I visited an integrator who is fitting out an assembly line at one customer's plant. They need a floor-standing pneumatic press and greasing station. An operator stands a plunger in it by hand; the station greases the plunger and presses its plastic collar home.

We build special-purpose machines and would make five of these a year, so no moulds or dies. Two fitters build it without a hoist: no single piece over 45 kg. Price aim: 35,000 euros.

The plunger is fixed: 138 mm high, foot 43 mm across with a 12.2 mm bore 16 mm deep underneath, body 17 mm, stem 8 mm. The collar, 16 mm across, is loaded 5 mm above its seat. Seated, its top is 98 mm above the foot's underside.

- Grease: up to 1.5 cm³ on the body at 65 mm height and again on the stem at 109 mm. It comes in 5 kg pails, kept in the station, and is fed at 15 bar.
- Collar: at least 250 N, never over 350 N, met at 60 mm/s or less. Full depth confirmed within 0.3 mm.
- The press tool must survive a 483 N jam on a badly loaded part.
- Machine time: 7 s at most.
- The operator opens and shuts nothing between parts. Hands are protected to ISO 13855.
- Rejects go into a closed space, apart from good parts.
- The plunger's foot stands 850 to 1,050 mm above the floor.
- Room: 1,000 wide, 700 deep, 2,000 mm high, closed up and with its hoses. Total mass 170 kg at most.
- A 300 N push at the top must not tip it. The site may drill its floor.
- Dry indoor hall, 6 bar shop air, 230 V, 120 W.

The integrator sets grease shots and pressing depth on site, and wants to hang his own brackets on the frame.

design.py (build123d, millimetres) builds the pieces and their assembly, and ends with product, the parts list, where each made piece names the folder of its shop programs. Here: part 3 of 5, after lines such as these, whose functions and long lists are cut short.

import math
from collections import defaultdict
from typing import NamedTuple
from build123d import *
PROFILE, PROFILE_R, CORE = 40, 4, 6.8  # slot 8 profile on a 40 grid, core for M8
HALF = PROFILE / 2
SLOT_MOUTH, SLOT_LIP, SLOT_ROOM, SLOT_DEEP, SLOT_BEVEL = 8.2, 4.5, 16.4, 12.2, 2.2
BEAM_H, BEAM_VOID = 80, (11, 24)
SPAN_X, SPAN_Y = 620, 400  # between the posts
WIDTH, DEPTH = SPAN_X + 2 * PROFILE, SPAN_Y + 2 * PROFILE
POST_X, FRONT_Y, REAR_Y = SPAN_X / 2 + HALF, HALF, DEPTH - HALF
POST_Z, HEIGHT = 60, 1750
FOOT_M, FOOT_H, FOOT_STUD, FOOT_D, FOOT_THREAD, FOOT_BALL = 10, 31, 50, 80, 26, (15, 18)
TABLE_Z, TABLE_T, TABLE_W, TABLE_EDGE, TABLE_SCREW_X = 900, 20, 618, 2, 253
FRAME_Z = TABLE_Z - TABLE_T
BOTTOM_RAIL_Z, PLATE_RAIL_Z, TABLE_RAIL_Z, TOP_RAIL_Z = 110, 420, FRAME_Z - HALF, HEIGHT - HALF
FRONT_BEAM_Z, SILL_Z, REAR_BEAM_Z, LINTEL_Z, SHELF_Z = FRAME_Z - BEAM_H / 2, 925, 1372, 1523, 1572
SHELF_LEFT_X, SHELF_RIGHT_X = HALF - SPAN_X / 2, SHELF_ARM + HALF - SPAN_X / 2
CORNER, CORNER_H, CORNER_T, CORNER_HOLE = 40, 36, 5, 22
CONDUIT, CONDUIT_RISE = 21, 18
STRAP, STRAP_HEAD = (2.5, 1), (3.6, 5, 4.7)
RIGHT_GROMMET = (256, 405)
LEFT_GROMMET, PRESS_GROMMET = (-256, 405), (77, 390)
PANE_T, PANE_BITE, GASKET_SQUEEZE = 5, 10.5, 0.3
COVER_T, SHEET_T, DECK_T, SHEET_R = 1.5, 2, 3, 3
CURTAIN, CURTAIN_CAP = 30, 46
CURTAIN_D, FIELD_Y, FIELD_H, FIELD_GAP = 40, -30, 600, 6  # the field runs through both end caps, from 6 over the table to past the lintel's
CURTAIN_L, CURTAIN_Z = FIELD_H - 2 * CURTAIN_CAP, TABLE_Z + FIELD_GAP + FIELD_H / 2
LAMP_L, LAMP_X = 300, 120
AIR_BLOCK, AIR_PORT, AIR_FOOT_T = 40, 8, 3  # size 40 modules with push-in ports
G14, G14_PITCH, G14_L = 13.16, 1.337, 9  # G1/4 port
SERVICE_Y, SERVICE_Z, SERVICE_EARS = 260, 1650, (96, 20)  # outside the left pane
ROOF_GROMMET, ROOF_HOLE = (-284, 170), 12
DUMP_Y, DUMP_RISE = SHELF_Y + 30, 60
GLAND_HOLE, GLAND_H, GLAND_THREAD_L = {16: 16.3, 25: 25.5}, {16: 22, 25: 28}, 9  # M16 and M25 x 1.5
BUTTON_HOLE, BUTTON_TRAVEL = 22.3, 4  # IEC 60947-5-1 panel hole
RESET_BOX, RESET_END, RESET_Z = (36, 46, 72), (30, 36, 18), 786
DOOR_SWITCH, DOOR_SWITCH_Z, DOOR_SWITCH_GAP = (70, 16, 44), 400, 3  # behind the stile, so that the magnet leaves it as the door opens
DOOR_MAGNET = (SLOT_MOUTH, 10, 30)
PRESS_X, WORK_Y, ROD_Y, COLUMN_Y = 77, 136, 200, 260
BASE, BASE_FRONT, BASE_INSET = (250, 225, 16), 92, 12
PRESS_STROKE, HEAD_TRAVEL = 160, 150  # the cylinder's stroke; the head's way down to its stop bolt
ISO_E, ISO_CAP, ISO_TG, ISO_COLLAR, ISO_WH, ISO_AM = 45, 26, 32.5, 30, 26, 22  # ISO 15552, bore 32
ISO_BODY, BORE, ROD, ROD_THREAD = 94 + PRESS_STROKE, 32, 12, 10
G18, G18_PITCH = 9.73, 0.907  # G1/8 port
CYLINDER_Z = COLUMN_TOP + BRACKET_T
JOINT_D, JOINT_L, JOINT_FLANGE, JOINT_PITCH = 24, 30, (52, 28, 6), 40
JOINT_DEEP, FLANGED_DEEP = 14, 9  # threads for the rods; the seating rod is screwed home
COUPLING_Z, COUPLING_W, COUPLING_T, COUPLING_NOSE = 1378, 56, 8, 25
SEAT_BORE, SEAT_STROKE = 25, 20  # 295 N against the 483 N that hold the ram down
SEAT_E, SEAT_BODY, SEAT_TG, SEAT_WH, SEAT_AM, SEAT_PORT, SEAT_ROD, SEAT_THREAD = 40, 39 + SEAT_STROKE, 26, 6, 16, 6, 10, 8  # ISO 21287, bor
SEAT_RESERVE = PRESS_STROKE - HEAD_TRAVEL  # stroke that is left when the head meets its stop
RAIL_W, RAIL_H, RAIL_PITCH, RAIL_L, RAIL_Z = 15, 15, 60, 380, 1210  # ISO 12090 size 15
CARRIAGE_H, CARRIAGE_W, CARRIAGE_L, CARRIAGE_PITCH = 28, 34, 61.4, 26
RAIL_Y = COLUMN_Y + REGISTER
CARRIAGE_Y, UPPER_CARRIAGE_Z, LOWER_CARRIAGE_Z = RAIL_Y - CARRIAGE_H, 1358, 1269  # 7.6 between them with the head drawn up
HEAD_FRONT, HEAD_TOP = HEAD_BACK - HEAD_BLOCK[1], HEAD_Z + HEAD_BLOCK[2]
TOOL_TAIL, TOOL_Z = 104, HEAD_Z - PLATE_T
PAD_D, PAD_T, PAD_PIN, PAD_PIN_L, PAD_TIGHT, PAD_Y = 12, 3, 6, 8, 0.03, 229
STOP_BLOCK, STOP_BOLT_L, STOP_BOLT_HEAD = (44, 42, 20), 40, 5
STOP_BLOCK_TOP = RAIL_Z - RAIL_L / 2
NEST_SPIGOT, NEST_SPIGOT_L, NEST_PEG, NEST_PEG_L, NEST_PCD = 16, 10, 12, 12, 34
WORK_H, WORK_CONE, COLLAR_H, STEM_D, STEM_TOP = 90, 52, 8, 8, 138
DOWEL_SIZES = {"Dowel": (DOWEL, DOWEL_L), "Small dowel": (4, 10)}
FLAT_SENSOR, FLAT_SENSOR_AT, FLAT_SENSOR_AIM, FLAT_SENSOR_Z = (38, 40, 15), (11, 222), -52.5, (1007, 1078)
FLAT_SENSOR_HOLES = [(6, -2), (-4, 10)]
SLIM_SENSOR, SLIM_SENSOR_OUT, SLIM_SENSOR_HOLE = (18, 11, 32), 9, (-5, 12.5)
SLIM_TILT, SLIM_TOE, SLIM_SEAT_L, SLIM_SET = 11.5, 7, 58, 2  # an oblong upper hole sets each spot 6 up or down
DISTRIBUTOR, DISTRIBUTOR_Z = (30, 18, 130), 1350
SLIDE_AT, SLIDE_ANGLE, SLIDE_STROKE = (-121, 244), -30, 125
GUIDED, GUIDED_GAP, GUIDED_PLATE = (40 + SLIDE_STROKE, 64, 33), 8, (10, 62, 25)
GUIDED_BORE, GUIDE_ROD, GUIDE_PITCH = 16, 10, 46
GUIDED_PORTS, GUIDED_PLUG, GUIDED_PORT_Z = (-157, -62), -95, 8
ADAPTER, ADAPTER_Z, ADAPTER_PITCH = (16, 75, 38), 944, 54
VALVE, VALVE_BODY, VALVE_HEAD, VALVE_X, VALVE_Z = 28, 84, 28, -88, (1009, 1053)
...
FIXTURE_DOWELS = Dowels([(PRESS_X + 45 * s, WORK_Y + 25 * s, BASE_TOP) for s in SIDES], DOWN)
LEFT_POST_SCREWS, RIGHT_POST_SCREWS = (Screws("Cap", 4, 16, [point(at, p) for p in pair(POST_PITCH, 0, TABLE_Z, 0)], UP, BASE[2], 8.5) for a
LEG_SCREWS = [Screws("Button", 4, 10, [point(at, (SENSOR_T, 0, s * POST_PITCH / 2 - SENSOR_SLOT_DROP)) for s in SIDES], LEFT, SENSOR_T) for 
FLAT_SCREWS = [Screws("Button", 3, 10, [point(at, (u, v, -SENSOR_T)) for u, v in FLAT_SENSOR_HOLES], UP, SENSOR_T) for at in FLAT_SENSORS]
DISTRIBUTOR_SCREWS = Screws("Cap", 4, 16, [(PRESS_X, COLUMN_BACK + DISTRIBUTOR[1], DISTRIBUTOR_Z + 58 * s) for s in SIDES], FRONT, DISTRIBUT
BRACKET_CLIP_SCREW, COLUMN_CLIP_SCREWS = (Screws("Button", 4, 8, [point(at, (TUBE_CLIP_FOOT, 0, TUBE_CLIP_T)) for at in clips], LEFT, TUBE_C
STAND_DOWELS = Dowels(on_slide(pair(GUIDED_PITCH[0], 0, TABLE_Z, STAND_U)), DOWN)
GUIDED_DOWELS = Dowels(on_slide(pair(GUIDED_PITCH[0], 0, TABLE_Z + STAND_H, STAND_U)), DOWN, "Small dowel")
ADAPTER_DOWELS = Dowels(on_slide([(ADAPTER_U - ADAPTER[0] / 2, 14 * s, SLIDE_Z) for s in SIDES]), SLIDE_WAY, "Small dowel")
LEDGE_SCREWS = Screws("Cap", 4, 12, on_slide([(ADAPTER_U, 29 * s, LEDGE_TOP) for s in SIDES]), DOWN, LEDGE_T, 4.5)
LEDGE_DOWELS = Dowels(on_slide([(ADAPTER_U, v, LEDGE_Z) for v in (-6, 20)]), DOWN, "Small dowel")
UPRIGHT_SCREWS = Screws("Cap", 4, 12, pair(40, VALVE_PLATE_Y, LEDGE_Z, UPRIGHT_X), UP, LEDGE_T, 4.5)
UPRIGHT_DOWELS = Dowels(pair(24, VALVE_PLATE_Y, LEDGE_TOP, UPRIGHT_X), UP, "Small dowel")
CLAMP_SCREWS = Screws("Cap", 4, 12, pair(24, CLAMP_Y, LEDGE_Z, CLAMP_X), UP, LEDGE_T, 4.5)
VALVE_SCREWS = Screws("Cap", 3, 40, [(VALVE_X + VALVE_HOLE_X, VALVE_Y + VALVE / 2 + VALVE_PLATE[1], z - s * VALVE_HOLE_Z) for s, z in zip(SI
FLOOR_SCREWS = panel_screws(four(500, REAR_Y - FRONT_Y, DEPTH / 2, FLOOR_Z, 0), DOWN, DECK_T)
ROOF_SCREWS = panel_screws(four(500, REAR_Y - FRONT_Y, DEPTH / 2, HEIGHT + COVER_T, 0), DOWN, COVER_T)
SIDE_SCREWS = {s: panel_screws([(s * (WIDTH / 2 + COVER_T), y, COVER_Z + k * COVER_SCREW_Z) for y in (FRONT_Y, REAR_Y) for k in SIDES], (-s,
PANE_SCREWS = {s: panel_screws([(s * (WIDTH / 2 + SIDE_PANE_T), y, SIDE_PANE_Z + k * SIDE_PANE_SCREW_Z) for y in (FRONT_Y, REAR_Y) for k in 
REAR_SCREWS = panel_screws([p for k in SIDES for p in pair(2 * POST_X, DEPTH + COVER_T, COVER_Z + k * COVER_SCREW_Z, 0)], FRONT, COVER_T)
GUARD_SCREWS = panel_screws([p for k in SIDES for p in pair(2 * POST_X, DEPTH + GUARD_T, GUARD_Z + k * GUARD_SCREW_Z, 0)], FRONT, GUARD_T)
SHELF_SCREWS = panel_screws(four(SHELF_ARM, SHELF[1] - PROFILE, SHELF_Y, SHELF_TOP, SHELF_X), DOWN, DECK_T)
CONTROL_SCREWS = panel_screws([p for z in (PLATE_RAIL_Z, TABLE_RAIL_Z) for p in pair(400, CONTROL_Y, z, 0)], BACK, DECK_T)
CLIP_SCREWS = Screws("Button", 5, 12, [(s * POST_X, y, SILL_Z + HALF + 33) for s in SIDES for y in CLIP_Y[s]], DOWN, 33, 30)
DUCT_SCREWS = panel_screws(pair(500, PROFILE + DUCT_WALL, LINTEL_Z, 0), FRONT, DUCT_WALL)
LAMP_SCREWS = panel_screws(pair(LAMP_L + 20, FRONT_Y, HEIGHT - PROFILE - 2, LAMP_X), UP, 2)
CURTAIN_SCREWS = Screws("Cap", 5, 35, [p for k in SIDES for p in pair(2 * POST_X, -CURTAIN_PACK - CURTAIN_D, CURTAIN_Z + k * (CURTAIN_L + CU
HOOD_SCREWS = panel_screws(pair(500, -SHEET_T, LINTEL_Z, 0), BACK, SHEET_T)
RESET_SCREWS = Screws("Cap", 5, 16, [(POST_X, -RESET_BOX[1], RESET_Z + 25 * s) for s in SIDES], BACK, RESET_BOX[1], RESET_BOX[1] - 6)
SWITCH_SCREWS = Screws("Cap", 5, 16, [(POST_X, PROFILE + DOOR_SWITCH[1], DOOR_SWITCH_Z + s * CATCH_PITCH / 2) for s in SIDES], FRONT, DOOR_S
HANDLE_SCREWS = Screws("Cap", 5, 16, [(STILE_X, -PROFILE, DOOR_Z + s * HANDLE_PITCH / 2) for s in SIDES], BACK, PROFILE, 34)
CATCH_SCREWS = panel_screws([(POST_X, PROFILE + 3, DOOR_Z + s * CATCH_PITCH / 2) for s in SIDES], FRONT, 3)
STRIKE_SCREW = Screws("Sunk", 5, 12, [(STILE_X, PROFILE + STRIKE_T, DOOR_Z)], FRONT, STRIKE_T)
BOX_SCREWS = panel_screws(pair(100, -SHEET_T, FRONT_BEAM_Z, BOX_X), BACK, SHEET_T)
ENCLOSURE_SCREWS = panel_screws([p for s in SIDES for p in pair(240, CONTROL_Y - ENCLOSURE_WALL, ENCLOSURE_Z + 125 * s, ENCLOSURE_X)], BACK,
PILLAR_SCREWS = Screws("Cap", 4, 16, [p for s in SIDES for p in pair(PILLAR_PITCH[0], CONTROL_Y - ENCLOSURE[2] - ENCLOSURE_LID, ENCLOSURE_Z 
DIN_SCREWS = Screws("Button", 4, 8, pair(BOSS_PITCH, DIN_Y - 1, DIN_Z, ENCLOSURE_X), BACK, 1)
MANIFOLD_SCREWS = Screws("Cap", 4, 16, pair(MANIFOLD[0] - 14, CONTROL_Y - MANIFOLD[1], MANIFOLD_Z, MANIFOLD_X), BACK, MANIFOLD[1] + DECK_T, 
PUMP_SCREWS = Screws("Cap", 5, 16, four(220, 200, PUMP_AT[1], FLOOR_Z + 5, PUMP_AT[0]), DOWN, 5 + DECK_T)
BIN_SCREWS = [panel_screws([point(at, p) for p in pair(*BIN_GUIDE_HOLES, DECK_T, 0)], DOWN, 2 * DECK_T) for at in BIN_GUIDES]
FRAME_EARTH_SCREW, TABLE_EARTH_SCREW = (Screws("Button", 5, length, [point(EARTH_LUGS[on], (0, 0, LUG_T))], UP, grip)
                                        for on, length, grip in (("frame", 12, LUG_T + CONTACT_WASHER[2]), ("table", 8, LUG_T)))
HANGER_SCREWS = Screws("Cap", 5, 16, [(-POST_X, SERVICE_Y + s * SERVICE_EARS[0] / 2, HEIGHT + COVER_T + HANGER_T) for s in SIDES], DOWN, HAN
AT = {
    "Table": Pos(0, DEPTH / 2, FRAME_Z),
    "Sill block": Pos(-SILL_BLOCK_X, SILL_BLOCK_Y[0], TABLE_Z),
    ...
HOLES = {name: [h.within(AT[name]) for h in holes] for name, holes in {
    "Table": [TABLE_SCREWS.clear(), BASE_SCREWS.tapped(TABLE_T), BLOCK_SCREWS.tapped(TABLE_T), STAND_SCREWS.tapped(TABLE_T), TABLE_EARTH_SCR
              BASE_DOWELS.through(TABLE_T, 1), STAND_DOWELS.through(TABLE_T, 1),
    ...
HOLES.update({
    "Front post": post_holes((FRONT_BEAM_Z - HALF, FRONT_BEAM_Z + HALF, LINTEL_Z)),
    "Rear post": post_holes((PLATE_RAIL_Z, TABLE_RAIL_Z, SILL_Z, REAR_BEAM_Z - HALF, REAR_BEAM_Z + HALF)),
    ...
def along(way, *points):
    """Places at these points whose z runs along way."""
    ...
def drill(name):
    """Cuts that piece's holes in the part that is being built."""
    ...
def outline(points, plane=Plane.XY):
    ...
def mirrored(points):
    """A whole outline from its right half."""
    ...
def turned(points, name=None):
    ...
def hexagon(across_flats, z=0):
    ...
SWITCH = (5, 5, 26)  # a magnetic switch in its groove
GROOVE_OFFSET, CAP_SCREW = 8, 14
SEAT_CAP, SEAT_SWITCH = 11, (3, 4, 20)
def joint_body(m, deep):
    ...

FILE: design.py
def make_floating_joint():
    with BuildPart() as joint:
        add(joint_body(ROD_THREAD, JOINT_DEEP))
        Cylinder(ROD_THREAD / 2, COUPLING_T - 0.5, align=UNDER)
    return joint.part


def make_flanged_floating_joint():
    with BuildPart() as joint:
        Box(*JOINT_FLANGE, align=ON)
        with GridLocations(JOINT_PITCH, 0, 2, 1):
            Hole(CLEARANCE[5] / 2)
        with Locations((0, 0, JOINT_FLANGE[2])):
            add(joint_body(SEAT_THREAD, FLANGED_DEEP))
    return joint.part


def rail_section(play=0):
    wide, waist = RAIL_W / 2 + play, 5.5 + play
    return outline(mirrored([(wide, 0), (wide, -6.8), (waist, -8.7), (waist, -10.2), (wide, -12), (wide, -14.2 - play), (wide - 0.8, -RAIL_H - play)]))


def make_guide_rail():
    with BuildPart() as rail:
        extrude(rail_section(), amount=RAIL_L / 2, both=True)
        drill("Guide rail")
    return rail.part


def make_carriage():
    with BuildPart() as carriage:
        with Locations((0, -4.3, 0)):
            Box(CARRIAGE_W, CARRIAGE_H - 4.3, 39.4, align=BEFORE)
            Box(CARRIAGE_W - 1, CARRIAGE_H - 5.5, CARRIAGE_L, align=BEFORE)  # end caps with wipers
        extrude(rail_section(0.05), amount=CARRIAGE_L, both=True, mode=Mode.SUBTRACT)
        with Locations(Plane.XZ.offset(CARRIAGE_H)), GridLocations(CARRIAGE_PITCH, CARRIAGE_PITCH, 2, 2):
            Cylinder(2, 5.5, align=UNDER, mode=Mode.SUBTRACT)
    return carriage.part


HOME_SWITCH_D, HOME_SWITCH_SUNK = 4, 0.6
HOME_BODY_D, HOME_BODY_L = 5, 20  # the switch's body is shut in the bolt


def make_stop_bolt():
    with BuildPart() as bolt:
        extrude(hexagon(13), amount=-STOP_BOLT_HEAD)
        Cylinder(4, STOP_BOLT_HEAD + STOP_BOLT_L, align=UNDER)
        Hole(HOME_SWITCH_D / 2)
        with Locations((0, 0, -STOP_BOLT_HEAD - STOP_BOLT_L / 2)):
            Cylinder(HOME_BODY_D / 2, HOME_BODY_L, mode=Mode.SUBTRACT)
    return bolt.part


def make_home_switch():
    """Inside the stop bolt, its face just under the bolt's."""
    with BuildPart() as switch:
        with Locations((0, 0, -HOME_SWITCH_SUNK)):
            Cylinder(HOME_SWITCH_D / 2, STOP_BOLT_HEAD + STOP_BOLT_L, align=UNDER)
        with Locations((0, 0, -STOP_BOLT_HEAD - STOP_BOLT_L / 2)):
            Cylinder(HOME_BODY_D / 2, HOME_BODY_L)
    return switch.part


GUIDED_REAR, GUIDED_PISTON = 10 - GUIDED[0], 15  # the piston's rear stop and its length
GUIDED_SWITCH, GUIDED_GROOVE = (22, 4, 4), 4  # both grooves lie over the bore, in the field of the piston's magnet


def make_guided_cylinder():
    length, width, height = GUIDED
    with BuildPart() as body:
        with Locations((-length / 2, 0, 0)):
            Box(length, width, height)
        chamfer(body.edges().filter_by(Axis.X), 1)
        with Locations(*[(-length / 2, s * GUIDED_GROOVE, height / 2) for s in SIDES]):
            Box(length, *GUIDED_SWITCH[1:], align=UNDER, mode=Mode.SUBTRACT)
        with along(RIGHT, (GUIDED_REAR, 0, 0)):
            Cylinder(GUIDED_BORE / 2, SLIDE_STROKE + GUIDED_PISTON, align=ON, mode=Mode.SUBTRACT)
            Cylinder(4.05, length, align=ON, mode=Mode.SUBTRACT)
        with along(LEFT, *[(0, s * GUIDE_PITCH / 2, 0) for s in SIDES]):
            Cylinder(GUIDE_ROD / 2 + 0.03, length, align=ON, mode=Mode.SUBTRACT)
        with along(BACK, *[(u, -width / 2, GUIDED_PORT_Z) for u in GUIDED_PORTS]):
            Cylinder(2.5, 5, align=ON, mode=Mode.SUBTRACT)
        with along(BACK, (GUIDED_PLUG, -width / 2, GUIDED_PORT_Z)):
            Cylinder(1.5, 1.5, align=ON, mode=Mode.SUBTRACT)  # plugged air way
        drill("Guided cylinder")
    return body.part


def make_guided_rods():
    with BuildPart() as rods:
        with Locations((GUIDED_GAP + GUIDED_PLATE[0] / 2, 0, 0)):
            Box(*GUIDED_PLATE)
        with along(RIGHT, *[(GUIDED_GAP + 0.5, s * ADAPTER_PITCH / 2, 0) for s in SIDES]):
            Cylinder(2.5, GUIDED_PLATE[0], align=ON, mode=Mode.SUBTRACT)
        with along(LEFT, *[(GUIDED_GAP, s * GUIDE_PITCH / 2, 0) for s in SIDES]):
            Cylinder(GUIDE_ROD / 2, GUIDED[0] + GUIDED_GAP - 2, align=ON)
        with along(RIGHT, (GUIDED_REAR, 0, 0)):
            Cylinder(GUIDED_BORE / 2 - 0.05, GUIDED_PISTON, align=ON)
            Cylinder(4, GUIDED_GAP - GUIDED_REAR, align=ON)
        drill("Guided rods")
    return rods.part


class Fitting(NamedTuple):
    """An angled push-in fitting: its thread points to -z, and the tube leaves toward +x at height rise."""
    thread: float
    thread_l: float
    body: float
    rise: float
    reach: float
    tube: float
    knob: float = 0
    pilot: float = 0


LARGE_CONTROL, SMALL_CONTROL, GREASE_ELBOW = Fitting(G18, 6, 14, 13, 22, 6, 28, 16), Fitting(5, 3.5, 9, 13, 16, 4, 24, 12), Fitting(G18, 6, 12, 13, 18, 6)

def make_fitting(f):
    with BuildPart() as fitting:
        Cylinder(f.thread / 2, f.thread_l, align=UNDER)
        extrude(hexagon(f.body + 0.5), amount=4)
        Cylinder(f.body / 2, f.rise + f.body / 2, align=ON)
        if f.knob:
            Cylinder(1.5, f.knob, align=ON)
            with Locations((0, 0, f.knob)):
                Cylinder(0.35 * f.body, 4, align=UNDER)
        with along(RIGHT, (0, 0, f.rise)):
            Cylinder(f.body / 2 - 0.5, f.reach, align=ON)
            Cylinder(f.tube / 2 + 0.1, f.reach, align=ON, mode=Mode.SUBTRACT)
        with Locations((0, 0, f.rise)):
            Cylinder(f.tube / 2 - 1, f.rise + f.thread_l, align=UNDER, mode=Mode.SUBTRACT)
    return fitting.part


TEE_L, TEE_BRANCH = 24, 8
TEE_TURNS = (195, 0)  # about their stems, at the lower port and the upper


def make_pilot_check_valve(f):
    with BuildPart() as valve:
        add(make_fitting(f))
        with along(FRONT, (0, f.pilot, f.rise)):
            Cylinder(3.5, f.pilot - f.tube / 2 - 0.5, align=ON)
            Cylinder(2.1, f.pilot / 2, align=ON, mode=Mode.SUBTRACT)
    return valve.part


def make_stem_tee(f):
    """Its stem sits in that fitting, and its branch feeds the pilot of the other port's check valve."""
    socket, stem = f.tube / 2 + 0.1, f.reach - 8
    with BuildPart() as tee:
        with along(RIGHT, (0, 0, 0)):
            Cylinder(f.tube / 2 + 2, TEE_L, align=ON)
            Cylinder(socket, stem, align=UNDER)
        with along(FRONT, (TEE_BRANCH, 0, 0)):
            Cylinder(3.5, f.pilot, align=ON)
            Cylinder(2.1, f.pilot, align=ON, mode=Mode.SUBTRACT)
        with along(LEFT, (TEE_L, 0, 0)):
            Cylinder(socket, TEE_L / 2, align=ON, mode=Mode.SUBTRACT)
            Cylinder(socket - 0.8, TEE_L + stem, align=ON, mode=Mode.SUBTRACT)
    return tee.part


def make_straight_fitting():
    with BuildPart() as fitting:
        revolve(outline([(1, -3.5), (2.5, -3.5), (2.5, 0), (4, 0), (4, 14), (2.1, 14), (2.1, 5), (1, 5)], Plane.XZ), Axis.Z)
        extrude(hexagon(9), amount=4)
        Cylinder(1, 10, mode=Mode.SUBTRACT)
    return fitting.part


# ================================================================ bought pieces: metering valve, along x from the face between body and head
DOSE_REST, DOSE_PISTON, DOSE_TIP = 4 - VALVE_BODY, 8, -14


def valve_bar(length):
    with BuildPart() as bar:
        with BuildSketch(Plane.YZ) as section:
            Rectangle(VALVE, VALVE)
            chamfer(section.vertices(), 1.5)
        extrude(amount=length)
    return bar.part


def make_valve_body():
    with BuildPart() as body:
        add(valve_bar(-VALVE_BODY))
        with along(RIGHT, (DOSE_REST - 1, 0, 0)):
            Cylinder(DOSE_BORE / 2, 1 + DOSE_PISTON + DOSE_STROKE, align=ON, mode=Mode.SUBTRACT)
            Cylinder(DOSE_PLUNGER / 2 + 0.03, VALVE_BODY, align=ON, mode=Mode.SUBTRACT)
            Cylinder(3, 10, mode=Mode.SUBTRACT)  # for the adjuster
        with along(FRONT, *[(x, VALVE / 2, 0) for x in VALVE_PORTS]):
            Cylinder(2.5, 3.8, align=ON, mode=Mode.SUBTRACT)
            Cylinder(1.5, 6, align=ON, mode=Mode.SUBTRACT)
        with along(BACK, *[(VALVE_HOLE_X, 0, s * VALVE_HOLE_Z) for s in SIDES]):
            Cylinder(CLEARANCE[3] / 2, VALVE, mode=Mode.SUBTRACT)
    return body.part


def make_valve_head():
    with BuildPart() as head:
        add(valve_bar(VALVE_HEAD))
        with along(RIGHT, (0, 0, 0)):
            Cylinder(DOSE_PLUNGER / 2 + 0.03, DOSE_TIP + DOSE_STROKE + 0.5, align=ON, mode=Mode.SUBTRACT)  # dosing chamber
            Cylinder(1.75, VALVE_HEAD, align=ON, mode=Mode.SUBTRACT)
        with along(LEFT, (VALVE_HEAD, 0, 0)):
            Cylinder(NOZZLE_THREAD / 2, NOZZLE_THREAD_L + 2, align=ON, mode=Mode.SUBTRACT)
        with along(FRONT, (VALVE_INLET, VALVE / 2, 0)):
            Cylinder(G18 / 2, 7.5, align=ON, mode=Mode.SUBTRACT)
            Cylinder(1.25, VALVE / 2, align=ON, mode=Mode.SUBTRACT)
    return head.part


def make_valve_piston():
    with BuildPart() as piston, along(RIGHT, (DOSE_REST, 0, 0)):
        Cylinder(DOSE_BORE / 2 - 0.05, DOSE_PISTON, align=ON)
        Cylinder(DOSE_PLUNGER / 2, DOSE_TIP - DOSE_REST, align=ON)
    return piston.part


def make_valve_adjuster():
    with BuildPart() as adjuster:
        revolve(outline([(0, -4), (3, -4), (3, 8), (5, 8), (5, 14), (2.5, 16), (2.5, 20), (0, 20)], Plane.XZ), Axis.Z)
        extrude(hexagon(10), amount=4)  # lock nut
    return adjuster.part


def make_valve_bleeder():
    with BuildPart() as bleeder:
        extrude(hexagon(7), amount=4)
        revolve(outline([(0, 4), (2, 4), (2, 8), (3.5, 8), (3.5, 11), (0, 11)], Plane.XZ), Axis.Z)
    return bleeder.part


# ================================================================ bought pieces: sensors and controls
FLAT_LENS, FLAT_PANEL, FLAT_SLEEVE = (2, 34, 12), (26, 2, 9), (-10, 12)


def flat_sensor_windows(mode):
    with Locations(((FLAT_SENSOR[0] - FLAT_LENS[0]) / 2, 0, FLAT_SENSOR[2] / 2)):
        Box(*FLAT_LENS, mode=mode)
    with Locations((0, (FLAT_PANEL[1] - FLAT_SENSOR[1]) / 2, FLAT_SENSOR[2] / 2)):
        Box(*FLAT_PANEL, mode=mode)
    with Locations((0, 0, FLAT_SENSOR[2] - 5)):
        Box(FLAT_SENSOR[0] - 3, FLAT_SENSOR[1] - 3, 1.6, mode=mode)  # the board behind lens, keys and lead
    with along(BACK, (FLAT_SLEEVE[0], FLAT_SENSOR[1] / 2 - 2, FLAT_SENSOR[2] / 2)):
        Cone(6, 4, FLAT_SLEEVE[1] + 2, align=ON, mode=mode)  # the moulded sleeve of its lead


def make_flat_sensor():
    with BuildPart() as housing:
        Box(*FLAT_SENSOR, align=ON)
        fillet(housing.edges().filter_by(Axis.Z), 2)
        flat_sensor_windows(Mode.SUBTRACT)
        with Locations(*FLAT_SENSOR_HOLES):
            Cylinder(1.5, 7.5, align=ON, mode=Mode.SUBTRACT)
    return housing.part


def make_flat_sensor_optics():
    with BuildPart() as optics:
        flat_sensor_windows(Mode.ADD)
    return optics.part


SLIM_LENS, SLIM_PLUG = (10, SLIM_SENSOR[1], 28), 18
SLIM_LENS_AT, SLIM_PLUG_END = ((SLIM_SENSOR[0] - SLIM_LENS[0]) / 2, 0, 1), (3, 0, -SLIM_SENSOR[2] / 2 - SLIM_PLUG)


def make_slim_sensor():
    with BuildPart() as housing:
        Box(*SLIM_SENSOR)
        with Locations(SLIM_LENS_AT):
            Box(*SLIM_LENS, mode=Mode.SUBTRACT)
        with BuildSketch(Plane.XZ):
            with Locations((SLIM_SENSOR_HOLE[0], -SLIM_SENSOR_HOLE[1])):
                Circle(1.6)
            with Locations(SLIM_SENSOR_HOLE):
                SlotCenterToCenter(SLIM_SET, 3.2)
        extrude(amount=SLIM_SENSOR[1], both=True, mode=Mode.SUBTRACT)
        with Locations((5, 0, SLIM_SENSOR[2] / 2)):
            Cone(2.5, 1.8, 2, align=ON)  # signal lamp
    return housing.part


def make_slim_sensor_optics():
    with BuildPart() as optics:
        with Locations(SLIM_LENS_AT):
            Box(*SLIM_LENS)
        with along(LEFT, *[(SLIM_SENSOR[0] / 2, 0, 6 * s) for s in SIDES]):
            Cylinder(3.5, 0.6, align=ON, mode=Mode.SUBTRACT)  # emitter and receiver
    return optics.part


def make_sensor_plug():
    return turned([(0, 0), (4.5, 0), (4.5, -10), (3, -SLIM_PLUG), (0, -SLIM_PLUG)])


DISTRIBUTOR_PLUG, DISTRIBUTOR_PLUGS = 10, [(7 * s, 26 * k - 14) for k in range(3) for s in SIDES]


def make_sensor_distributor():
    with BuildPart() as box:
        Box(*DISTRIBUTOR, align=BEHIND)
        fillet(box.edges().filter_by(Axis.Y), 4)
        with along(BACK, *[(x, DISTRIBUTOR[1], z) for x, z in DISTRIBUTOR_PLUGS]):
            Cylinder(4.5, DISTRIBUTOR_PLUG, align=ON)  # M8 plugs
        drill("Sensor distributor")
    return box.part


CURTAIN_WINDOW, CURTAIN_CAP_SCREW = (2, 10), (-CURTAIN / 2 - 1, -7, 10)


def make_curtain_bar():
    with BuildPart() as bar:
        Box(CURTAIN, CURTAIN_D, CURTAIN_L, align=BEFORE)
        fillet(bar.edges().filter_by(Axis.Z), 3)
        add(make_curtain_window(), mode=Mode.SUBTRACT)
    return bar.part


def make_curtain_window():
    with BuildPart() as window, Locations(((CURTAIN_WINDOW[0] - CURTAIN) / 2, FIELD_Y, 0)):
        Box(*CURTAIN_WINDOW, FIELD_H)
    return window.part


def make_curtain_cap():
    with BuildPart() as cap:
        Box(CURTAIN + 2, CURTAIN_D, CURTAIN_CAP, align=BEFORE)
        fillet(cap.edges().filter_by(Axis.Z), 3)
        with Locations((-CURTAIN / 2, FIELD_Y, 0)):
            Box(2 * CURTAIN_WINDOW[0], CURTAIN_WINDOW[1], CURTAIN_CAP, mode=Mode.SUBTRACT)
        with along(FRONT, (0, -CURTAIN_D, 0)):
            CounterBoreHole(CLEARANCE[5] / 2, COUNTERBORE[5] / 2, CURTAIN_SCREWS.sunk)
    return cap.part


def make_cover_screw():
    """The slotted head of a bought unit's own screw."""
    with BuildPart() as head:
        Cylinder(2.8, 1.6, align=ON)
        fillet(head.edges().sort_by(Axis.Z)[-1], 0.8)
        with Locations((0, 0, 1.6)):
            Box(6, 0.8, 1.2, mode=Mode.SUBTRACT)
    return head.part


def make_door_switch():
    with BuildPart() as switch:
        with Locations((-HALF, 0, 0)):
            Box(*DOOR_SWITCH, align=BEHIND)
            Box(DOOR_SWITCH[0], DOOR_SWITCH_GAP, DOOR_SWITCH[2], align=(Align.MAX, Align.MIN, Align.CENTER), mode=Mode.SUBTRACT)  # the sensing face stands back
        fillet(switch.edges().filter_by(Axis.Y).filter_by(lambda edge: edge.length > 2 * DOOR_SWITCH_GAP), 4)
        drill("Door switch")
    return switch.part


def make_door_magnet():
    with BuildPart() as magnet:
        Box(*DOOR_MAGNET)
    return magnet.part


BEZEL_D, BEZEL_H = 29, 11


def button_barrel(bore):
    return turned([(0, -14), (11, -14), (11, 0), (BEZEL_D / 2, 0), (BEZEL_D / 2, BEZEL_H - 1), (BEZEL_D / 2 - 1, BEZEL_H), (bore / 2, BEZEL_H), (bore / 2, 1), (0, 1)])


def make_stop_button():
    return button_barrel(18.2)


def make_stop_button_head():
    with BuildPart() as head:
        revolve(outline([(0, 1 + BUTTON_TRAVEL), (9, 1 + BUTTON_TRAVEL), (9, 17), (20, 17), (20, 23), (8, 26), (7, 24), (0, 24)], Plane.XZ), Axis.Z)
        fillet(head.edges().filter_by(GeomType.CIRCLE).group_by(SortBy.RADIUS)[-1], 2)
    return head.part


def make_start_button():
    return button_barrel(25.2)


def make_start_button_cap():
    return turned([(0, 1 + BUTTON_TRAVEL), (12.5, 1 + BUTTON_TRAVEL), (12.5, BEZEL_H), (11.5, BEZEL_H + 1), (0, BEZEL_H + 1)])


RESET_BUTTON, RESET_COVER_SCREWS, RESET_SOCKET = facing((0, -RESET_BOX[1], 0), FRONT), [(-39, 24), (-39, -26)], 12


def make_reset_box():
    with BuildPart() as box:
        Box(*RESET_BOX, align=BEFORE)
        fillet(box.edges().filter_by(Axis.Z), 3)
        with Locations(RESET_BUTTON):
            add(make_start_button())  # the button's bezel
        drill("Reset box")
    return box.part


def make_reset_box_end():
    with BuildPart() as end:
        Box(*RESET_END, align=ON)
        chamfer(end.edges().group_by(Axis.Z)[-1], 3)
        with Locations((0, 0, RESET_END[2])):
            Cylinder(CONDUIT / 2 + 0.2, RESET_SOCKET, align=UNDER, mode=Mode.SUBTRACT)  # conduit socket
        Hole(2.1)
    return end.part


def make_contact_block():
    with BuildPart() as contacts:
        with Locations((0, 0, -9)):
            Box(29, 29, 10, align=UNDER)
            with GridLocations(10, 0, 2, 1):
                Box(9.7, 38, 38, align=UNDER)
            Cylinder(11, 5, align=UNDER, mode=Mode.SUBTRACT)
    return contacts.part


ELBOW_OUT, ELBOW_UP, ELBOW_D = 22, 24, 29


def make_conduit_gland():
    with BuildPart() as elbow:
        extrude(hexagon(ELBOW_D + 1), amount=5)
        Cylinder(12.5, GLAND_THREAD_L, align=UNDER)
        Cylinder(ELBOW_D / 2, ELBOW_OUT + ELBOW_D / 2, align=ON)
        with along(RIGHT, (0, 0, ELBOW_OUT)):
            Cylinder(ELBOW_D / 2 - 1, ELBOW_UP, align=ON)
            Cylinder(CONDUIT / 2 + 0.2, ELBOW_UP, align=ON, mode=Mode.SUBTRACT)
        Cylinder(9.5, 2 * ELBOW_OUT + 18, mode=Mode.SUBTRACT)
    return elbow.part


GLAND_WAYS = [place.position for place in PolarLocations(5.5, 5)]  # in a multiple gland's seal


def make_gland(m, cable_d, ways=((0, 0),)):
    with BuildPart() as gland:
        Cylinder(m / 2 + 1.5, GLAND_H[m], align=ON)
        chamfer(gland.edges().sort_by(Axis.Z)[-1], 2)
        extrude(hexagon(m + 4), amount=5)
        Cylinder(m / 2, GLAND_THREAD_L, align=UNDER)
        with Locations(*ways):
            Hole(cable_d / 2 + 0.1)
    return gland.part


def make_straight_conduit_gland():
    with BuildPart() as gland:
        add(make_gland(25, 19))
        with Locations((0, 0, GLAND_H[25] / 2)):
            Cylinder(CONDUIT / 2 + 0.2, GLAND_H[25], align=ON, mode=Mode.SUBTRACT)
    return gland.part


def make_roof_grommet():
    bore, waist, rim, lip = 4, ROOF_HOLE / 2, ROOF_HOLE / 2 + 2, 2
    return turned([(bore, lip), (rim, lip), (rim, 0), (waist, 0), (waist, -COVER_T), (rim, -COVER_T), (rim, -COVER_T - lip), (bore, -COVER_T - lip)])


def make_air_inlet():
    with BuildPart() as inlet:
        revolve(outline([(0, -G14_L), (G14 / 2, -G14_L), (G14 / 2, 0), (6, 0), (6, 13), (4.8, 14), (4.8, 16), (6, 17), (6, 19), (5, 20), (5, 25), (0, 25)], Plane.XZ), Axis.Z)
        extrude(hexagon(17), amount=5)
        Hole(3.6)
    return inlet.part


def make_mains_plug():
    with BuildPart() as plug:
        revolve(outline([(0, 0), (6, 0), (8, 18), (PLUG_D / 2, 32), (PLUG_D / 2, 55), (0, 55)], Plane.XZ), Axis.Z)
        with Locations((0, 0, 55)), PolarLocations(11, 3):
            Cylinder(2.5, 18, align=ON)
    return plug.part


def make_isolator():
    with BuildPart() as switch:
        Box(48, 48, 5, align=ON)
        Cylinder(14.5, 12, align=ON)
        Box(8, 34, 28, align=ON)
        Cylinder(11, 14, align=UNDER)
    return switch.part


def make_lamp():
    with BuildPart() as lamp:
        Box(LAMP_L, 30, 24, align=UNDER)
        fillet(lamp.edges().filter_by(Axis.X).group_by(Axis.Z)[0], 10)
        Box(LAMP_L + 36, 20, 2, align=UNDER)
        drill("Lamp")
    return lamp.part


def enclosure_shell(depth):
    """Open toward +z, with a pillar for a screw in each corner."""
    with BuildPart() as shell:
        for wall, mode in ((0, Mode.ADD), (ENCLOSURE_WALL, Mode.SUBTRACT)):
            with BuildSketch(Plane.XY.offset(wall)):
                RectangleRounded(ENCLOSURE[0] - 2 * wall, ENCLOSURE[1] - 2 * wall, ENCLOSURE_R - wall)
            extrude(amount=depth - wall, mode=mode)
        with GridLocations(*PILLAR_PITCH, 2, 2):
            Cylinder(ENCLOSURE_R, depth, align=ON)
    return shell.part


def make_control_box():
    with BuildPart() as box:
        add(enclosure_shell(ENCLOSURE[2]))
        with Locations(*pair(BOSS_PITCH, DIN_Z - ENCLOSURE_Z, ENCLOSURE_WALL, 0)):
            Cylinder(10, BOSS_H, align=ON)  # for the DIN rail
        drill("Control box")
    return box.part


def make_control_box_lid():
    with BuildPart() as lid:
        add(enclosure_shell(ENCLOSURE_LID))
        drill("Control box lid")
    return lid.part


def make_din_rail():
    with BuildPart() as rail:
        hat = mirrored([(13.5, 0), (13.5, 6.5), (17.5, 6.5), (17.5, 7.5), (12.5, 7.5), (12.5, 1)])
        extrude(outline([(-out, z) for z, out in hat], Plane.YZ), amount=DIN_L / 2, both=True)
        drill("DIN rail")
    return rail.part


def make_module(name):
    """A device that hooks over the DIN rail, with a row of terminals on its upper and lower shoulder."""
    _, width, depth = MODULES[name]
    side = mirrored([(17.5, 7.5), (17.5, 6.5), (15.5, 6.5), (15.5, 2), (MODULE_H / 2, 2), (MODULE_H / 2, depth - 14), (24, depth - 14), (24, depth)])
    with BuildPart() as module:
        extrude(outline([(-out, z) for z, out in side], Plane.YZ), amount=width / 2, both=True)
        with Locations(Plane.XZ.offset(depth - 14)), GridLocations(7, MODULE_H - 20, width // 7, 2):
            Box(4, 4, 6, mode=Mode.SUBTRACT)
    return module.part


STATIONS = [STATION_PITCH * k for k in range(-2, 3)]  # upper dose, lower dose, side slide, seat, press
PORT_ROWS, SUPPLY_PORT = (-30, -12), -62
SOLENOID_W, THROTTLE_T, THROTTLE_SCREW, THROTTLED = 18, 12, (7, 8), STATIONS[2]  # a throttle plate lies under the side slide's valve


def make_valve_manifold():
    with BuildPart() as manifold:
        Box(*MANIFOLD, align=BEFORE)
        with Locations((SUPPLY_PORT, PORT_ROWS[1], MANIFOLD[2] / 2), *[(x, y, MANIFOLD[2] / 2) for x in STATIONS for y in PORT_ROWS]):
            Cylinder(6, 8, align=ON)  # push-in ports
        with Locations(*[(s * SUPPLY_PORT, -MANIFOLD[1] / 2, -MANIFOLD[2] / 2) for s in SIDES]):
            Cylinder(7, 28, align=UNDER)  # silencers
        drill("Valve manifold")
    return manifold.part


def make_throttle_plate():
    with BuildPart() as throttle:
        Box(SOLENOID_W, THROTTLE_T, MANIFOLD[2], align=BEFORE)
        with Locations(*[facing((0, -THROTTLE_T / 2, s * MANIFOLD[2] / 2), (0, 0, s)) for s in SIDES]):
            Cylinder(THROTTLE_SCREW[0] / 2, THROTTLE_SCREW[1], align=ON)  # a needle for each of the valve's exhausts
    return throttle.part


def make_solenoid_valve():
    with BuildPart() as valve:
        Box(SOLENOID_W, 26, MANIFOLD[2], align=BEFORE)
        with Locations((0, -14, -MANIFOLD[2] / 2)):
            Box(17, 22, 34, align=UNDER)  # coils
        with along(FRONT, (0, -26, -20)):
            Cylinder(2.5, 2, align=ON)  # hand override
    return valve.part


def air_blocks():
    """Two modules in line along x, with a push-in outlet."""
    with BuildPart() as blocks:
        Box(2 * AIR_BLOCK, AIR_BLOCK - 6, AIR_BLOCK - 6)
        with GridLocations(AIR_BLOCK, 0, 2, 1):
            Box(AIR_BLOCK - 2, AIR_BLOCK, AIR_BLOCK)
        with along(RIGHT, (AIR_BLOCK, 0, 0)):
            Cylinder(7, AIR_PORT, align=ON)
    return blocks.part


def make_air_service_unit():
    half = AIR_BLOCK / 2
    with BuildPart() as unit:
        add(air_blocks())  # lock-out valve, filter-regulator
        with Locations((0, half, 5)):
            Box(SERVICE_EARS[0] + 16, AIR_FOOT_T, 50, align=BEHIND)  # wall plate
        with Locations((half, 0, 0)):
            Cylinder(17, 75, align=UNDER)  # bowl
            Cylinder(4, 87, align=UNDER)  # drain cock
            Cylinder(14, 55, align=ON)  # regulator knob
        with Locations((-half, 0, 0)):
            Box(22, 28, 40, align=ON)  # lock-out knob
        with along(FRONT, (half, -half, 0)):
            Cylinder(18, 18, align=ON)  # gauge
        with along(RIGHT, (-AIR_BLOCK, 0, 0)):
            Cylinder(G14 / 2, G14_L + 3, align=ON, mode=Mode.SUBTRACT)
        drill("Air service unit")
    return unit.part


def make_dump_valve():
    half, t, top = AIR_BLOCK / 2, AIR_FOOT_T, DUMP_RISE + 15
    with BuildPart() as valve:
        extrude(outline([(half, 0), (55, 0), (55, t), (half + t, t), (half + t, top), (half, top)], Plane.YZ), amount=AIR_BLOCK, both=True)  # foot bracket
        with Locations((0, 0, DUMP_RISE)):
            add(air_blocks())  # dump valve, branch with pressure switch
        with Locations((-half, 0, DUMP_RISE)):
            Box(22, 28, 40, align=ON)  # coil
        for way, at in ((LEFT, (-AIR_BLOCK, 0, DUMP_RISE)), (FRONT, (half, -half, DUMP_RISE))):
            with along(way, at):
                Cylinder(7, AIR_PORT, align=ON)  # inlet, branch to the pump
        drill("Dump valve")
    return valve.part


PUMP_OUTLET_Z, PUMP_AIR_Z = 330, 450


def make_grease_pump():
    with BuildPart() as pump:
        Box(250, 230, 5, align=ON)
        chamfer(pump.edges().filter_by(Axis.Z), 8)
        revolve(outline([(0, 5), (85, 5), (92, 230), (96, 230), (96, 240), (16, 240), (16, 305), (30, 305), (30, 355), (22, 355), (22, 410), (40, 410), (40, 480), (0, 480)], Plane.XZ), Axis.Z)  # pail, suction tube, pump, air motor
        with Locations((-110, 0, 0)):
            Box(20, 30, 400, align=ON)  # stand
        with Locations((-60, 0, 300)):
            Box(110, 40, 10)
        drill("Grease pump")
    return pump.part


# ================================================================ the workpiece
def make_work_body():
    return turned([(NEST_PEG / 2 + 0.1, 0), (21.5, 0), (21.5, 10), (19, 13), (14, 14), (12.5, 17), (9, WORK_CONE), (8.5, WORK_CONE), (8.5, WORK_H), (STEM_D / 2, WORK_H), (STEM_D / 2, 16), (NEST_PEG / 2 + 0.1, 16)])


def make_work_stem():
    return turned([(0, 20), (STEM_D / 2, 20), (STEM_D / 2, WORK_H), (8.5, WORK_H), (8.5, WORK_H + 2), (STEM_D / 2, WORK_H + 2), (STEM_D / 2, STEM_TOP - 1), (STEM_D / 2 - 1, STEM_TOP), (0, STEM_TOP)])


def make_work_ring():
    return turned([(8.5, WORK_CONE), (9.5, WORK_CONE), (9.5, WORK_CONE + 1.5), (8.5, WORK_CONE + 1.5)])


def make_work_collar():
    return turned([(STEM_D / 2, WORK_H + 2), (8, WORK_H + 2), (8, WORK_H + COLLAR_H - 1), (7, WORK_H + COLLAR_H), (STEM_D / 2, WORK_H + COLLAR_H)])


# ================================================================ every copy's place, in the order of assembly
PLACES, BODIES, JOINS, STANDARD_PARTS = defaultdict(list), defaultdict(list), [], {}


def copy(name, place=None, body="frame"):
    PLACES[name].append(AT[name] if place is None else place)
    BODIES[body].append(f"{name}-{len(PLACES[name])}")
    return BODIES[body][-1]


def put(copies, way=None, travel=60):
    step = {"put": [copies] if isinstance(copies, str) else copies}
    return step if way is None else {**step, "from": list(Vector(way)), "travel": travel}


def group(name, steps, way, travel):
    return [{"group": name, "steps": steps}, put("@" + name, way, travel)]


def joined(piece, other, how):
    JOINS.append([piece, other, how])
    return piece


def screwed(screws, body="frame", clear=2):
    name = f"{screws.kind} screw M{screws.m}x{screws.length}"
    STANDARD_PARTS[name] = {"bought": f"{STANDARD[screws.kind]} M{screws.m}x{screws.length}", "finish": "zinc steel"}
    out = -Vector(screws.way)
    return put([copy(name, facing(p, out), body) for p in screws.at(screws.sunk)], out, screws.length + screws.sunk + 25 * (screws.kind == "Set") + clear)


def nutted(screws, body="frame"):
    return put([copy(f"Nut M{screws.m}", facing(p, screws.way), body) for p in screws.at(screws.grip)], screws.way, 15)


def earthed(on, screw):
    return [put(copy("Earth lug", EARTH_LUGS[on]), heading(EARTH_LUGS[on], UP), 20), screwed(screw)]


def dowelled(dowels, into, body="frame", through=0):
    way, length = Vector(dowels.way), DOWEL_SIZES[dowels.name][1]
    return put([joined(copy(dowels.name, facing(Vector(p) - way * length / 2, way), body), into, "press") for p in dowels.middles], -way, length + through)


CORNERS = [(x + sx * HALF, y + sy * HALF, sx, sy) for x, sx in ((SHELF_LEFT_X, 1), (SHELF_RIGHT_X, -1)) for y, sy in ((FRONT_Y, 1), (REAR_Y, -1))]
CORNER_SCREWS = [Screws("Cap", 8, 16, [(x + sx * a, y + sy * b, SHELF_Z)], way, CORNER_T)
                 for x, y, sx, sy in CORNERS for a, b, way in ((CORNER_T, CORNER_HOLE, (-sx, 0, 0)), (CORNER_HOLE, CORNER_T, (0, -sy, 0)))]
SLOT_SCREWS = [TABLE_SCREWS, FLOOR_SCREWS, ROOF_SCREWS, REAR_SCREWS, GUARD_SCREWS, FRAME_EARTH_SCREW, HANGER_SCREWS, SHELF_SCREWS, CONTROL_SCREWS, CLIP_SCREWS, DUCT_SCREWS, LAMP_SCREWS, RESET_SCREWS,
               HANDLE_SCREWS, STRIKE_SCREW, BOX_SCREWS, HOOD_SCREWS, *SIDE_SCREWS.values(), *PANE_SCREWS.values(), *SILL_SCREWS.values(), *HINGE_SCREWS.values(), *CORNER_SCREWS]


def slot_nuts(place, length, body="frame", among=SLOT_SCREWS, height=PROFILE):
    """Slides the nuts for all screws that end in this profile in from its end."""
    way, back, nuts = heading(place, UP), place.inverse(), []
    for screws in among:
        for p in screws.at(screws.grip + SLOT_LIP):
            local = point(back, p)
            if abs(local.X) < HALF and abs(local.Y) < height / 2 and abs(local.Z) < length / 2:
                nuts.append(copy(f"Slot nut M{screws.m}", facing(p, -Vector(screws.way), way), body))
    return [put(nuts, way, length)] if nuts else []


def loaded_rail(name, at, way, length, body="frame"):
    """A level profile with its slot nuts, and with its end screws started."""
    place = facing(at, way, Vector(UP).cross(Vector(way)))
    steps = [put(copy(name, place, body)), *slot_nuts(place, length, body, height=BEAM_H if name == "Deep beam" else PROFILE)]
    for h in HOLES[name]:
        steps.append(screwed(Screws("Button", 8, 20, [point(place, Vector(p) - h.way * SLOT_LIP) for p in h.mouths], heading(place, h.way), SLOT_LIP), body))
    return steps


def cross_rail(title, y, z, name="Cross rail"):
    """The heads of its end screws slide down the posts' slots, and are tightened through the key holes."""
    return group(title, loaded_rail(name, (0, y, z), RIGHT, SPAN_X), UP, HEIGHT + BEAM_H - z)


def side_rails(title, z):
    return [step for s, side in zip(SIDES, ("left", "right")) for step in group(f"{side} {title}", loaded_rail("Side rail", (s * POST_X, DEPTH / 2, z), BACK, SPAN_Y), UP, HEIGHT + BEAM_H - z)]


def glazed(title, kind, middle, opening, travel, body="frame"):
    """A pane with a gasket on each edge, slid down the slots."""
    steps = [put(copy(f"{kind} pane", middle * Pos(0, 0, -PANE_T / 2), body))]
    for name, out, reach in [(f"{kind} gasket", Vector(0, s, 0), opening[1]) for s in SIDES] + [(f"{kind} upright gasket", Vector(s, 0, 0), opening[0]) for s in SIDES]:
        steps.append(put(copy(name, middle * facing(out * reach / 2, out.cross(Vector(UP)), UP), body), heading(middle, out), 20))
    return group(title, steps, UP, travel)


def panel_device(parts, at, wall, contacts):
    """A 22 mm device: its front goes through the wall, then come its ring nut and its clip-on contacts."""
    out = heading(at, UP)
    return [put(parts, out), put(copy("Ring nut", at * Pos(0, 0, -wall - 5)), -out, 14), put(joined(copy(contacts, at), parts[0], "clamp"), -out, 8)]


def gland(name, m, at, wall):
    nut = {16: "Mains gland nut", 25: "Conduit gland nut"}[m]
    return [put(copy(name, at), heading(at, UP), 15), put(copy(nut, at * Pos(0, 0, -wall - 5)), heading(at, DOWN), 15)]


def controls():
    rail = [put(copy("DIN rail")), *[put(joined(copy(name, Pos(x, DIN_Y, DIN_Z)), "DIN rail-1", "clamp"), RIGHT, DIN_L + 50) for name, (x, _, _) in MODULES.items()]]
    stations = {x: AT["Valve manifold"] * Pos(x, -MANIFOLD[1], 0) for x in STATIONS}
    valves = [at * Pos(0, -THROTTLE_T, 0) if x == THROTTLED else at for x, at in stations.items()]
    return [put(copy("Control plate")), put(copy("Control box"), FRONT), screwed(ENCLOSURE_SCREWS), nutted(ENCLOSURE_SCREWS), *group("DIN rail", rail, FRONT, 150), screwed(DIN_SCREWS),
            *[step for entry in ENTRIES.values() for step in gland(*entry, ENCLOSURE_WALL)], *panel_device([copy("Isolator", ISOLATOR)], ISOLATOR, ENCLOSURE_WALL, "Isolator contacts"),
            put([copy("Valve manifold"), copy("Throttle plate", stations[THROTTLED]), *[copy("Solenoid valve", at) for at in valves]], FRONT), screwed(MANIFOLD_SCREWS), nutted(MANIFOLD_SCREWS)]

def lower_frame():
    posts = [(name, s * POST_X, y, out) for name, y, out in (("Front post", FRONT_Y, FRONT), ("Rear post", REAR_Y, BACK)) for s in SIDES]
    steps = [put([copy(name, Pos(x, y, POST_Z)) for name, x, y, _ in posts])]
    for k, (_, x, y, out) in enumerate(posts, 1):
        foot = [put([copy(name, facing((x, y, FOOT_H), UP, out)) for name in ("Foot stud", "Foot base")]), put(copy("Nut M10", facing((x, y, POST_Z), DOWN)), UP)]
        steps += group(f"foot {k}", foot, DOWN, 30) + slot_nuts(Pos(x, y, HEIGHT / 2), HEIGHT)
    floor = [put(copy("Bay floor")), put([copy("Bin guide", at) for at in BIN_GUIDES], UP), *[step for s in BIN_SCREWS for step in (screwed(s), nutted(s))],
             put(copy("Grease pump"), UP), screwed(PUMP_SCREWS), nutted(PUMP_SCREWS)]
    return [*steps, *cross_rail("front bottom rail", FRONT_Y, BOTTOM_RAIL_Z), *cross_rail("rear bottom rail", REAR_Y, BOTTOM_RAIL_Z), *side_rails("bottom rail", BOTTOM_RAIL_Z),
            *slot_nuts(Pos(POST_X, FRONT_Y, HEIGHT / 2), HEIGHT, among=[SWITCH_SCREWS, CATCH_SCREWS]),
            *group("floor", floor, UP, HEIGHT), screwed(FLOOR_SCREWS), put([copy("Door switch"), copy("Magnetic catch")], BACK), screwed(SWITCH_SCREWS), screwed(CATCH_SCREWS),
            *cross_rail("plate rail", REAR_Y, PLATE_RAIL_Z), *cross_rail("rear table rail", REAR_Y, TABLE_RAIL_Z),
            {"group": "controls", "steps": controls()}, {"put": ["@controls"], "path": [[0, -20, 0], [0, 0, HEIGHT]]}, screwed(CONTROL_SCREWS),
            {"put": [copy("Control box lid")], "path": [[0, -30, 0], [-45, 0, 0], [0, -DEPTH, 0]]}, screwed(PILLAR_SCREWS),
            *side_rails("table rail", TABLE_RAIL_Z), *cross_rail("front beam", FRONT_Y, FRONT_BEAM_Z, "Deep beam"),
            *group("table", [put(copy("Table")), dowelled(BASE_DOWELS, "Table-1"), dowelled(STAND_DOWELS, "Table-1"), *earthed("table", TABLE_EARTH_SCREW)], UP, HEIGHT - FRAME_Z + 10),
            screwed(TABLE_SCREWS), put(copy("Contact washer", EARTH_LUGS["frame"] * Pos(0, 0, -CONTACT_WASHER[2])), DOWN, 20), *earthed("frame", FRAME_EARTH_SCREW),
            put([joined(copy("Grommet", Pos(*at, TABLE_Z)), "Table-1", "snap") for at in (LEFT_GROMMET, PRESS_GROMMET, RIGHT_GROMMET)], UP)]


def on_rod(z):
    return Pos(PRESS_X, ROD_Y, z)


PRESS_CONTROLS = [facing((PRESS_X + ISO_E / 2, ROD_Y, CYLINDER_Z + z), RIGHT, BACK) for z in (ISO_CAP / 2, ISO_BODY - ISO_CAP / 2)]
SEAT_CONTROLS = [facing((PRESS_X + SEAT_E / 2, ROD_Y, COUPLING_Z - z), RIGHT, BACK) * Rot(0, 0, -30) for z in (SEAT_BODY - SEAT_PORT, SEAT_PORT)]
PRESS_TEES, SEAT_TEES = ([at * Pos(f.reach, 0, f.rise) * Rot(turn, 0, 0) for at, turn in zip(ports, TEE_TURNS)] for ports, f in ((PRESS_CONTROLS, LARGE_CONTROL), (SEAT_CONTROLS, SMALL_CONTROL)))
SLIDE_CONTROLS = [AT["Guided cylinder"] * facing((u, -GUIDED[1] / 2, GUIDED_PORT_Z), FRONT, way) for u, way in zip(GUIDED_PORTS, ((-1, 0, -1), (-3, 0, -1)))]
VALVES = [Pos(VALVE_X, VALVE_Y, z) for z in VALVE_Z]
NOZZLES = {"Nozzle": NOZZLE_L, "Long nozzle": LONG_NOZZLE_L}
AIR_FITTINGS = [at * facing((x, VALVE / 2, 0), BACK) for at in VALVES for x in VALVE_PORTS]
GREASE_ELBOWS = [at * facing((VALVE_INLET, VALVE / 2, 0), BACK, way) for at, way in zip(VALVES, ((-2, 0, 1), LEFT))]
PRESS_SWITCHES = [Pos(PRESS_X + s * GROOVE_OFFSET, ROD_Y - (ISO_E - SWITCH[1]) / 2, CYLINDER_Z + ISO_BODY / 2 + s * PRESS_STROKE / 2) for s in SIDES]
SEAT_SWITCHES = [Pos(PRESS_X - (SEAT_E - SEAT_SWITCH[0]) / 2, ROD_Y + s * GROOVE_OFFSET, COUPLING_Z - (SEAT_BODY + SEAT_STROKE) / 2 + lift)
                 for s, lift in zip(SIDES, (SEAT_RESERVE, SEAT_STROKE))]  # collar seated, head drawn up
SLIDE_SWITCHES = [AT["Guided cylinder"] * Pos(GUIDED_REAR + GUIDED_PISTON / 2 + travel, s * GUIDED_GROOVE, (GUIDED[2] - GUIDED_SWITCH[2]) / 2)
                  for s, travel in zip(SIDES, (0, SLIDE_STROKE))]  # slide back, slide forward


def locked_ports(valve, ports, tee, tees, body="frame"):
    """A pilot check valve in each of a cylinder's ports, and a tee in each valve."""
    valves = [copy(valve, at, body) for at in ports]
    return [put(valves, RIGHT), put([joined(copy(tee, at, body), into, "press") for at, into in zip(tees, valves)], heading(tees[0], RIGHT))]


def press_unit():
    joint_z = COUPLING_Z + COUPLING_T
    column = [put(copy("Column")), dowelled(TOP_DOWELS, "Column-1"), put(copy("Gusset"), BACK), screwed(GUSSET_SCREWS),
              put(copy("Sensor distributor"), BACK), screwed(DISTRIBUTOR_SCREWS), put(copy("Stop block"), FRONT), screwed(STOP_SCREWS),
              put(copy("Guide rail"), FRONT), screwed(RAIL_SCREWS),
              *group("stop bolt", [put([copy(name, AT["Stop bolt"]) for name in ("Stop bolt", "Home switch")]), put(copy("Stop nut", Pos(PRESS_X, PAD_Y, STOP_BLOCK_TOP)), DOWN)], UP, 40),
              put(copy("Carriage", Pos(PRESS_X, RAIL_Y, LOWER_CARRIAGE_Z), "head"), UP, 250), put(copy("Carriage", Pos(PRESS_X, RAIL_Y, UPPER_CARRIAGE_Z), "ram"), UP, 150)]
    tool = [put(copy("Tool plate", body="head")), put(joined(copy("Stop pad", Pos(PRESS_X, PAD_Y, TOOL_Z), "head"), "Tool plate-1", "press"), DOWN),
            put(copy("Punch", AT["Tool plate"], "head"), DOWN), screwed(PUNCH_SCREW, "head")]
    head = [put(copy("Head block", body="head")), dowelled(HEAD_DOWELS, "Head block-1", "head"), dowelled(TOOL_DOWELS, "Head block-1", "head"),
            put(copy("Head plate", body="head"), BACK), screwed(HEAD_SCREWS, "head"), *group("tool", tool, DOWN, 30), screwed(TOOL_SCREWS, "head"),
            put(copy("Tool holder", body="head"), FRONT), screwed(HOLDER_SCREWS, "head")]
    seating = [put([copy("Seating cylinder", on_rod(COUPLING_Z), "ram"), copy("Seating rod", on_rod(COUPLING_Z), "head")]),
               put([joined(copy("Seating switch", at, "ram"), "Seating cylinder-1", "clamp") for at in SEAT_SWITCHES], LEFT),
               *locked_ports("Small pilot check valve", SEAT_CONTROLS, "Small stem tee", SEAT_TEES, "ram"),
               put(copy("Seating rod nut", on_rod(HEAD_TOP + JOINT_FLANGE[2] + JOINT_L), "head"), DOWN),
               put(copy("Coupling plate", body="ram"), UP), screwed(SEAT_SCREWS, "ram")]
    drive = [put([*[copy(name, on_rod(CYLINDER_Z)) for name in ("Press barrel", "Press front cap")], copy("Press rear cap", on_rod(CYLINDER_Z + ISO_BODY) * Rot(180, 0, 0)),
                  copy("Press rod", on_rod(CYLINDER_Z), "ram")]),
             put([joined(copy("Press switch", at), "Press barrel-1", "clamp") for at in PRESS_SWITCHES], FRONT),
             *locked_ports("Pilot check valve", PRESS_CONTROLS, "Stem tee", PRESS_TEES),
             put(copy("Cylinder bracket"), DOWN), screwed(CYLINDER_SCREWS), put(copy("Rod nut", on_rod(joint_z + JOINT_L), "ram"), DOWN)]
    fixture = [put(copy("Fixture plate")), put(copy("Tray"), UP), put(copy("Nest"), UP), screwed(NEST_SCREWS)]
    left = [put(copy("Left sensor post")), put(joined(copy("Post tie", AT["Left sensor post"] * Pos(0, 0, STRAP[0])), "Left sensor post-1", "tie"), DOWN)]
    right = [put(copy("Right sensor post"))]
    for k, (bracket, sensor) in enumerate(zip(SENSOR_BRACKETS, FLAT_SENSORS)):
        mounted = [put(copy("Sensor bracket", bracket)), put([copy("Flat sensor", sensor), copy("Flat sensor optics", sensor)], UP), screwed(FLAT_SCREWS[k])]
        left += [*group(f"left sensor {k + 1}", mounted, RIGHT, 60), screwed(LEG_SCREWS[k])]
    for side, at in SLIM_SENSORS.items():
        right += [put([copy("Slim sensor", at), copy("Slim sensor optics", at), copy("Sensor plug", at * Pos(SLIM_PLUG_END) * Pos(0, 0, SLIM_PLUG))], heading(at, (0, side, 0))), screwed(SLIM_SCREWS[side])]
    return [*column, put(copy("Base plate"), DOWN), screwed(FOOT_SCREWS),
            *group("head", head, FRONT, 60), screwed(LOWER_SCREWS, "head"), put(copy("Flanged floating joint", on_rod(HEAD_TOP), "head"), UP), screwed(FLANGE_SCREWS, "head"),
            put(copy("Slide plate", body="ram"), FRONT), screwed(UPPER_SCREWS, "ram"),
            *group("seating stage", seating, UP, 180), screwed(COUPLING_SCREWS, "ram"), put(copy("Floating joint", on_rod(joint_z), "ram"), UP),
            *group("press drive", drive, UP, 60), screwed(TOP_SCREWS),
            put([copy("Lead clip", TUBE_CLIPS[0]), *[copy("Tube clip", at) for at in TUBE_CLIPS[1:]]], RIGHT), screwed(BRACKET_CLIP_SCREW), screwed(COLUMN_CLIP_SCREWS),
            dowelled(FIXTURE_DOWELS, "Base plate-1"), *group("fixture", fixture, UP, 40), screwed(TRAY_SCREWS),
            # The column is set on its screws until a mandrel in the tool socket slides over the nest's peg; base and column are then drilled and reamed together
            dowelled(FOOT_DOWELS, "Column-1", through=BASE[2]),
            *group("left sensors", left, LEFT, 100), screwed(LEFT_POST_SCREWS), *group("right sensors", right, RIGHT, 100), screwed(RIGHT_POST_SCREWS)]


def greasing_unit():
    # The dowels that enter the slots of stand and adapter sit in the guided cylinder's own holes; its plate is backed by a packing while that one is tapped home
    body_dowel = dowelled(GUIDED_DOWELS.only(1, -1), "Guided cylinder-1")
    adapter_dowel = dowelled(ADAPTER_DOWELS.only(0), "Slide adapter-1", "slide")
    plate_dowel = dowelled(ADAPTER_DOWELS.only(1, -1), "Guided rods-1", "slide")
    adapter = [put(copy("Slide adapter", body="slide")), adapter_dowel, dowelled(LEDGE_DOWELS, "Slide adapter-1", "slide")]
    holder = [put(copy("Valve plate", body="slide")), dowelled(UPRIGHT_DOWELS, "Valve plate-1", "slide"), put(copy("Valve ledge", body="slide"), DOWN), screwed(UPRIGHT_SCREWS, "slide"),
              put(copy("Clamp block", body="slide"), UP), screwed(CLAMP_SCREWS, "slide")]
    steps = [put([copy("Guided cylinder"), copy("Guided rods", body="slide")]), body_dowel, plate_dowel,
             put([joined(copy("Slide switch", at), "Guided cylinder-1", "clamp") for at in SLIDE_SWITCHES], UP),
             put([copy("Small flow control", at) for at in SLIDE_CONTROLS], heading(SLIDE, FRONT)), *group("slide adapter", adapter, SLIDE_WAY, 30), screwed(ADAPTER_SCREWS, "slide"),
             *group("valve holder", holder, UP, 30), screwed(LEDGE_SCREWS, "slide")]
    for s, at, elbow, level, nozzle in zip(SIDES, VALVES, GREASE_ELBOWS, ("lower", "upper"), NOZZLES):
        bleeder = at * facing((VALVE_HOLE_X, 0, s * VALVE / 2), (0, 0, s))  # each points away from the other valve
        valve = [put([copy("Valve body", at, "slide"), copy("Valve head", at, "slide"), copy("Valve piston", at, f"{level} piston"),
                      copy("Valve adjuster", at * facing((-VALVE_BODY, 0, 0), LEFT), "slide"), copy("Valve bleeder", bleeder, "slide")]),
                 put(copy(nozzle, at * facing((VALVE_HEAD, 0, 0), RIGHT), "slide"), RIGHT), put(copy("Grease elbow", elbow, "slide"), BACK)]
        steps += group(f"{level} valve", valve, UP, 100)
    clamp = facing((CLAMP_X, VALVE_Y - VALVE / 2, VALVE_Z[0]), FRONT)
    return [*steps, screwed(OUTER_VALVE_SCREWS, "slide"), put(copy("Link block", body="slide"), FRONT), screwed(VALVE_SCREWS, "slide"),
            put([copy(name, clamp, "slide") for name in ("Clamp screw", "Clamp screw tip")], FRONT), put([copy("Straight fitting", at, "slide") for at in AIR_FITTINGS], BACK)]
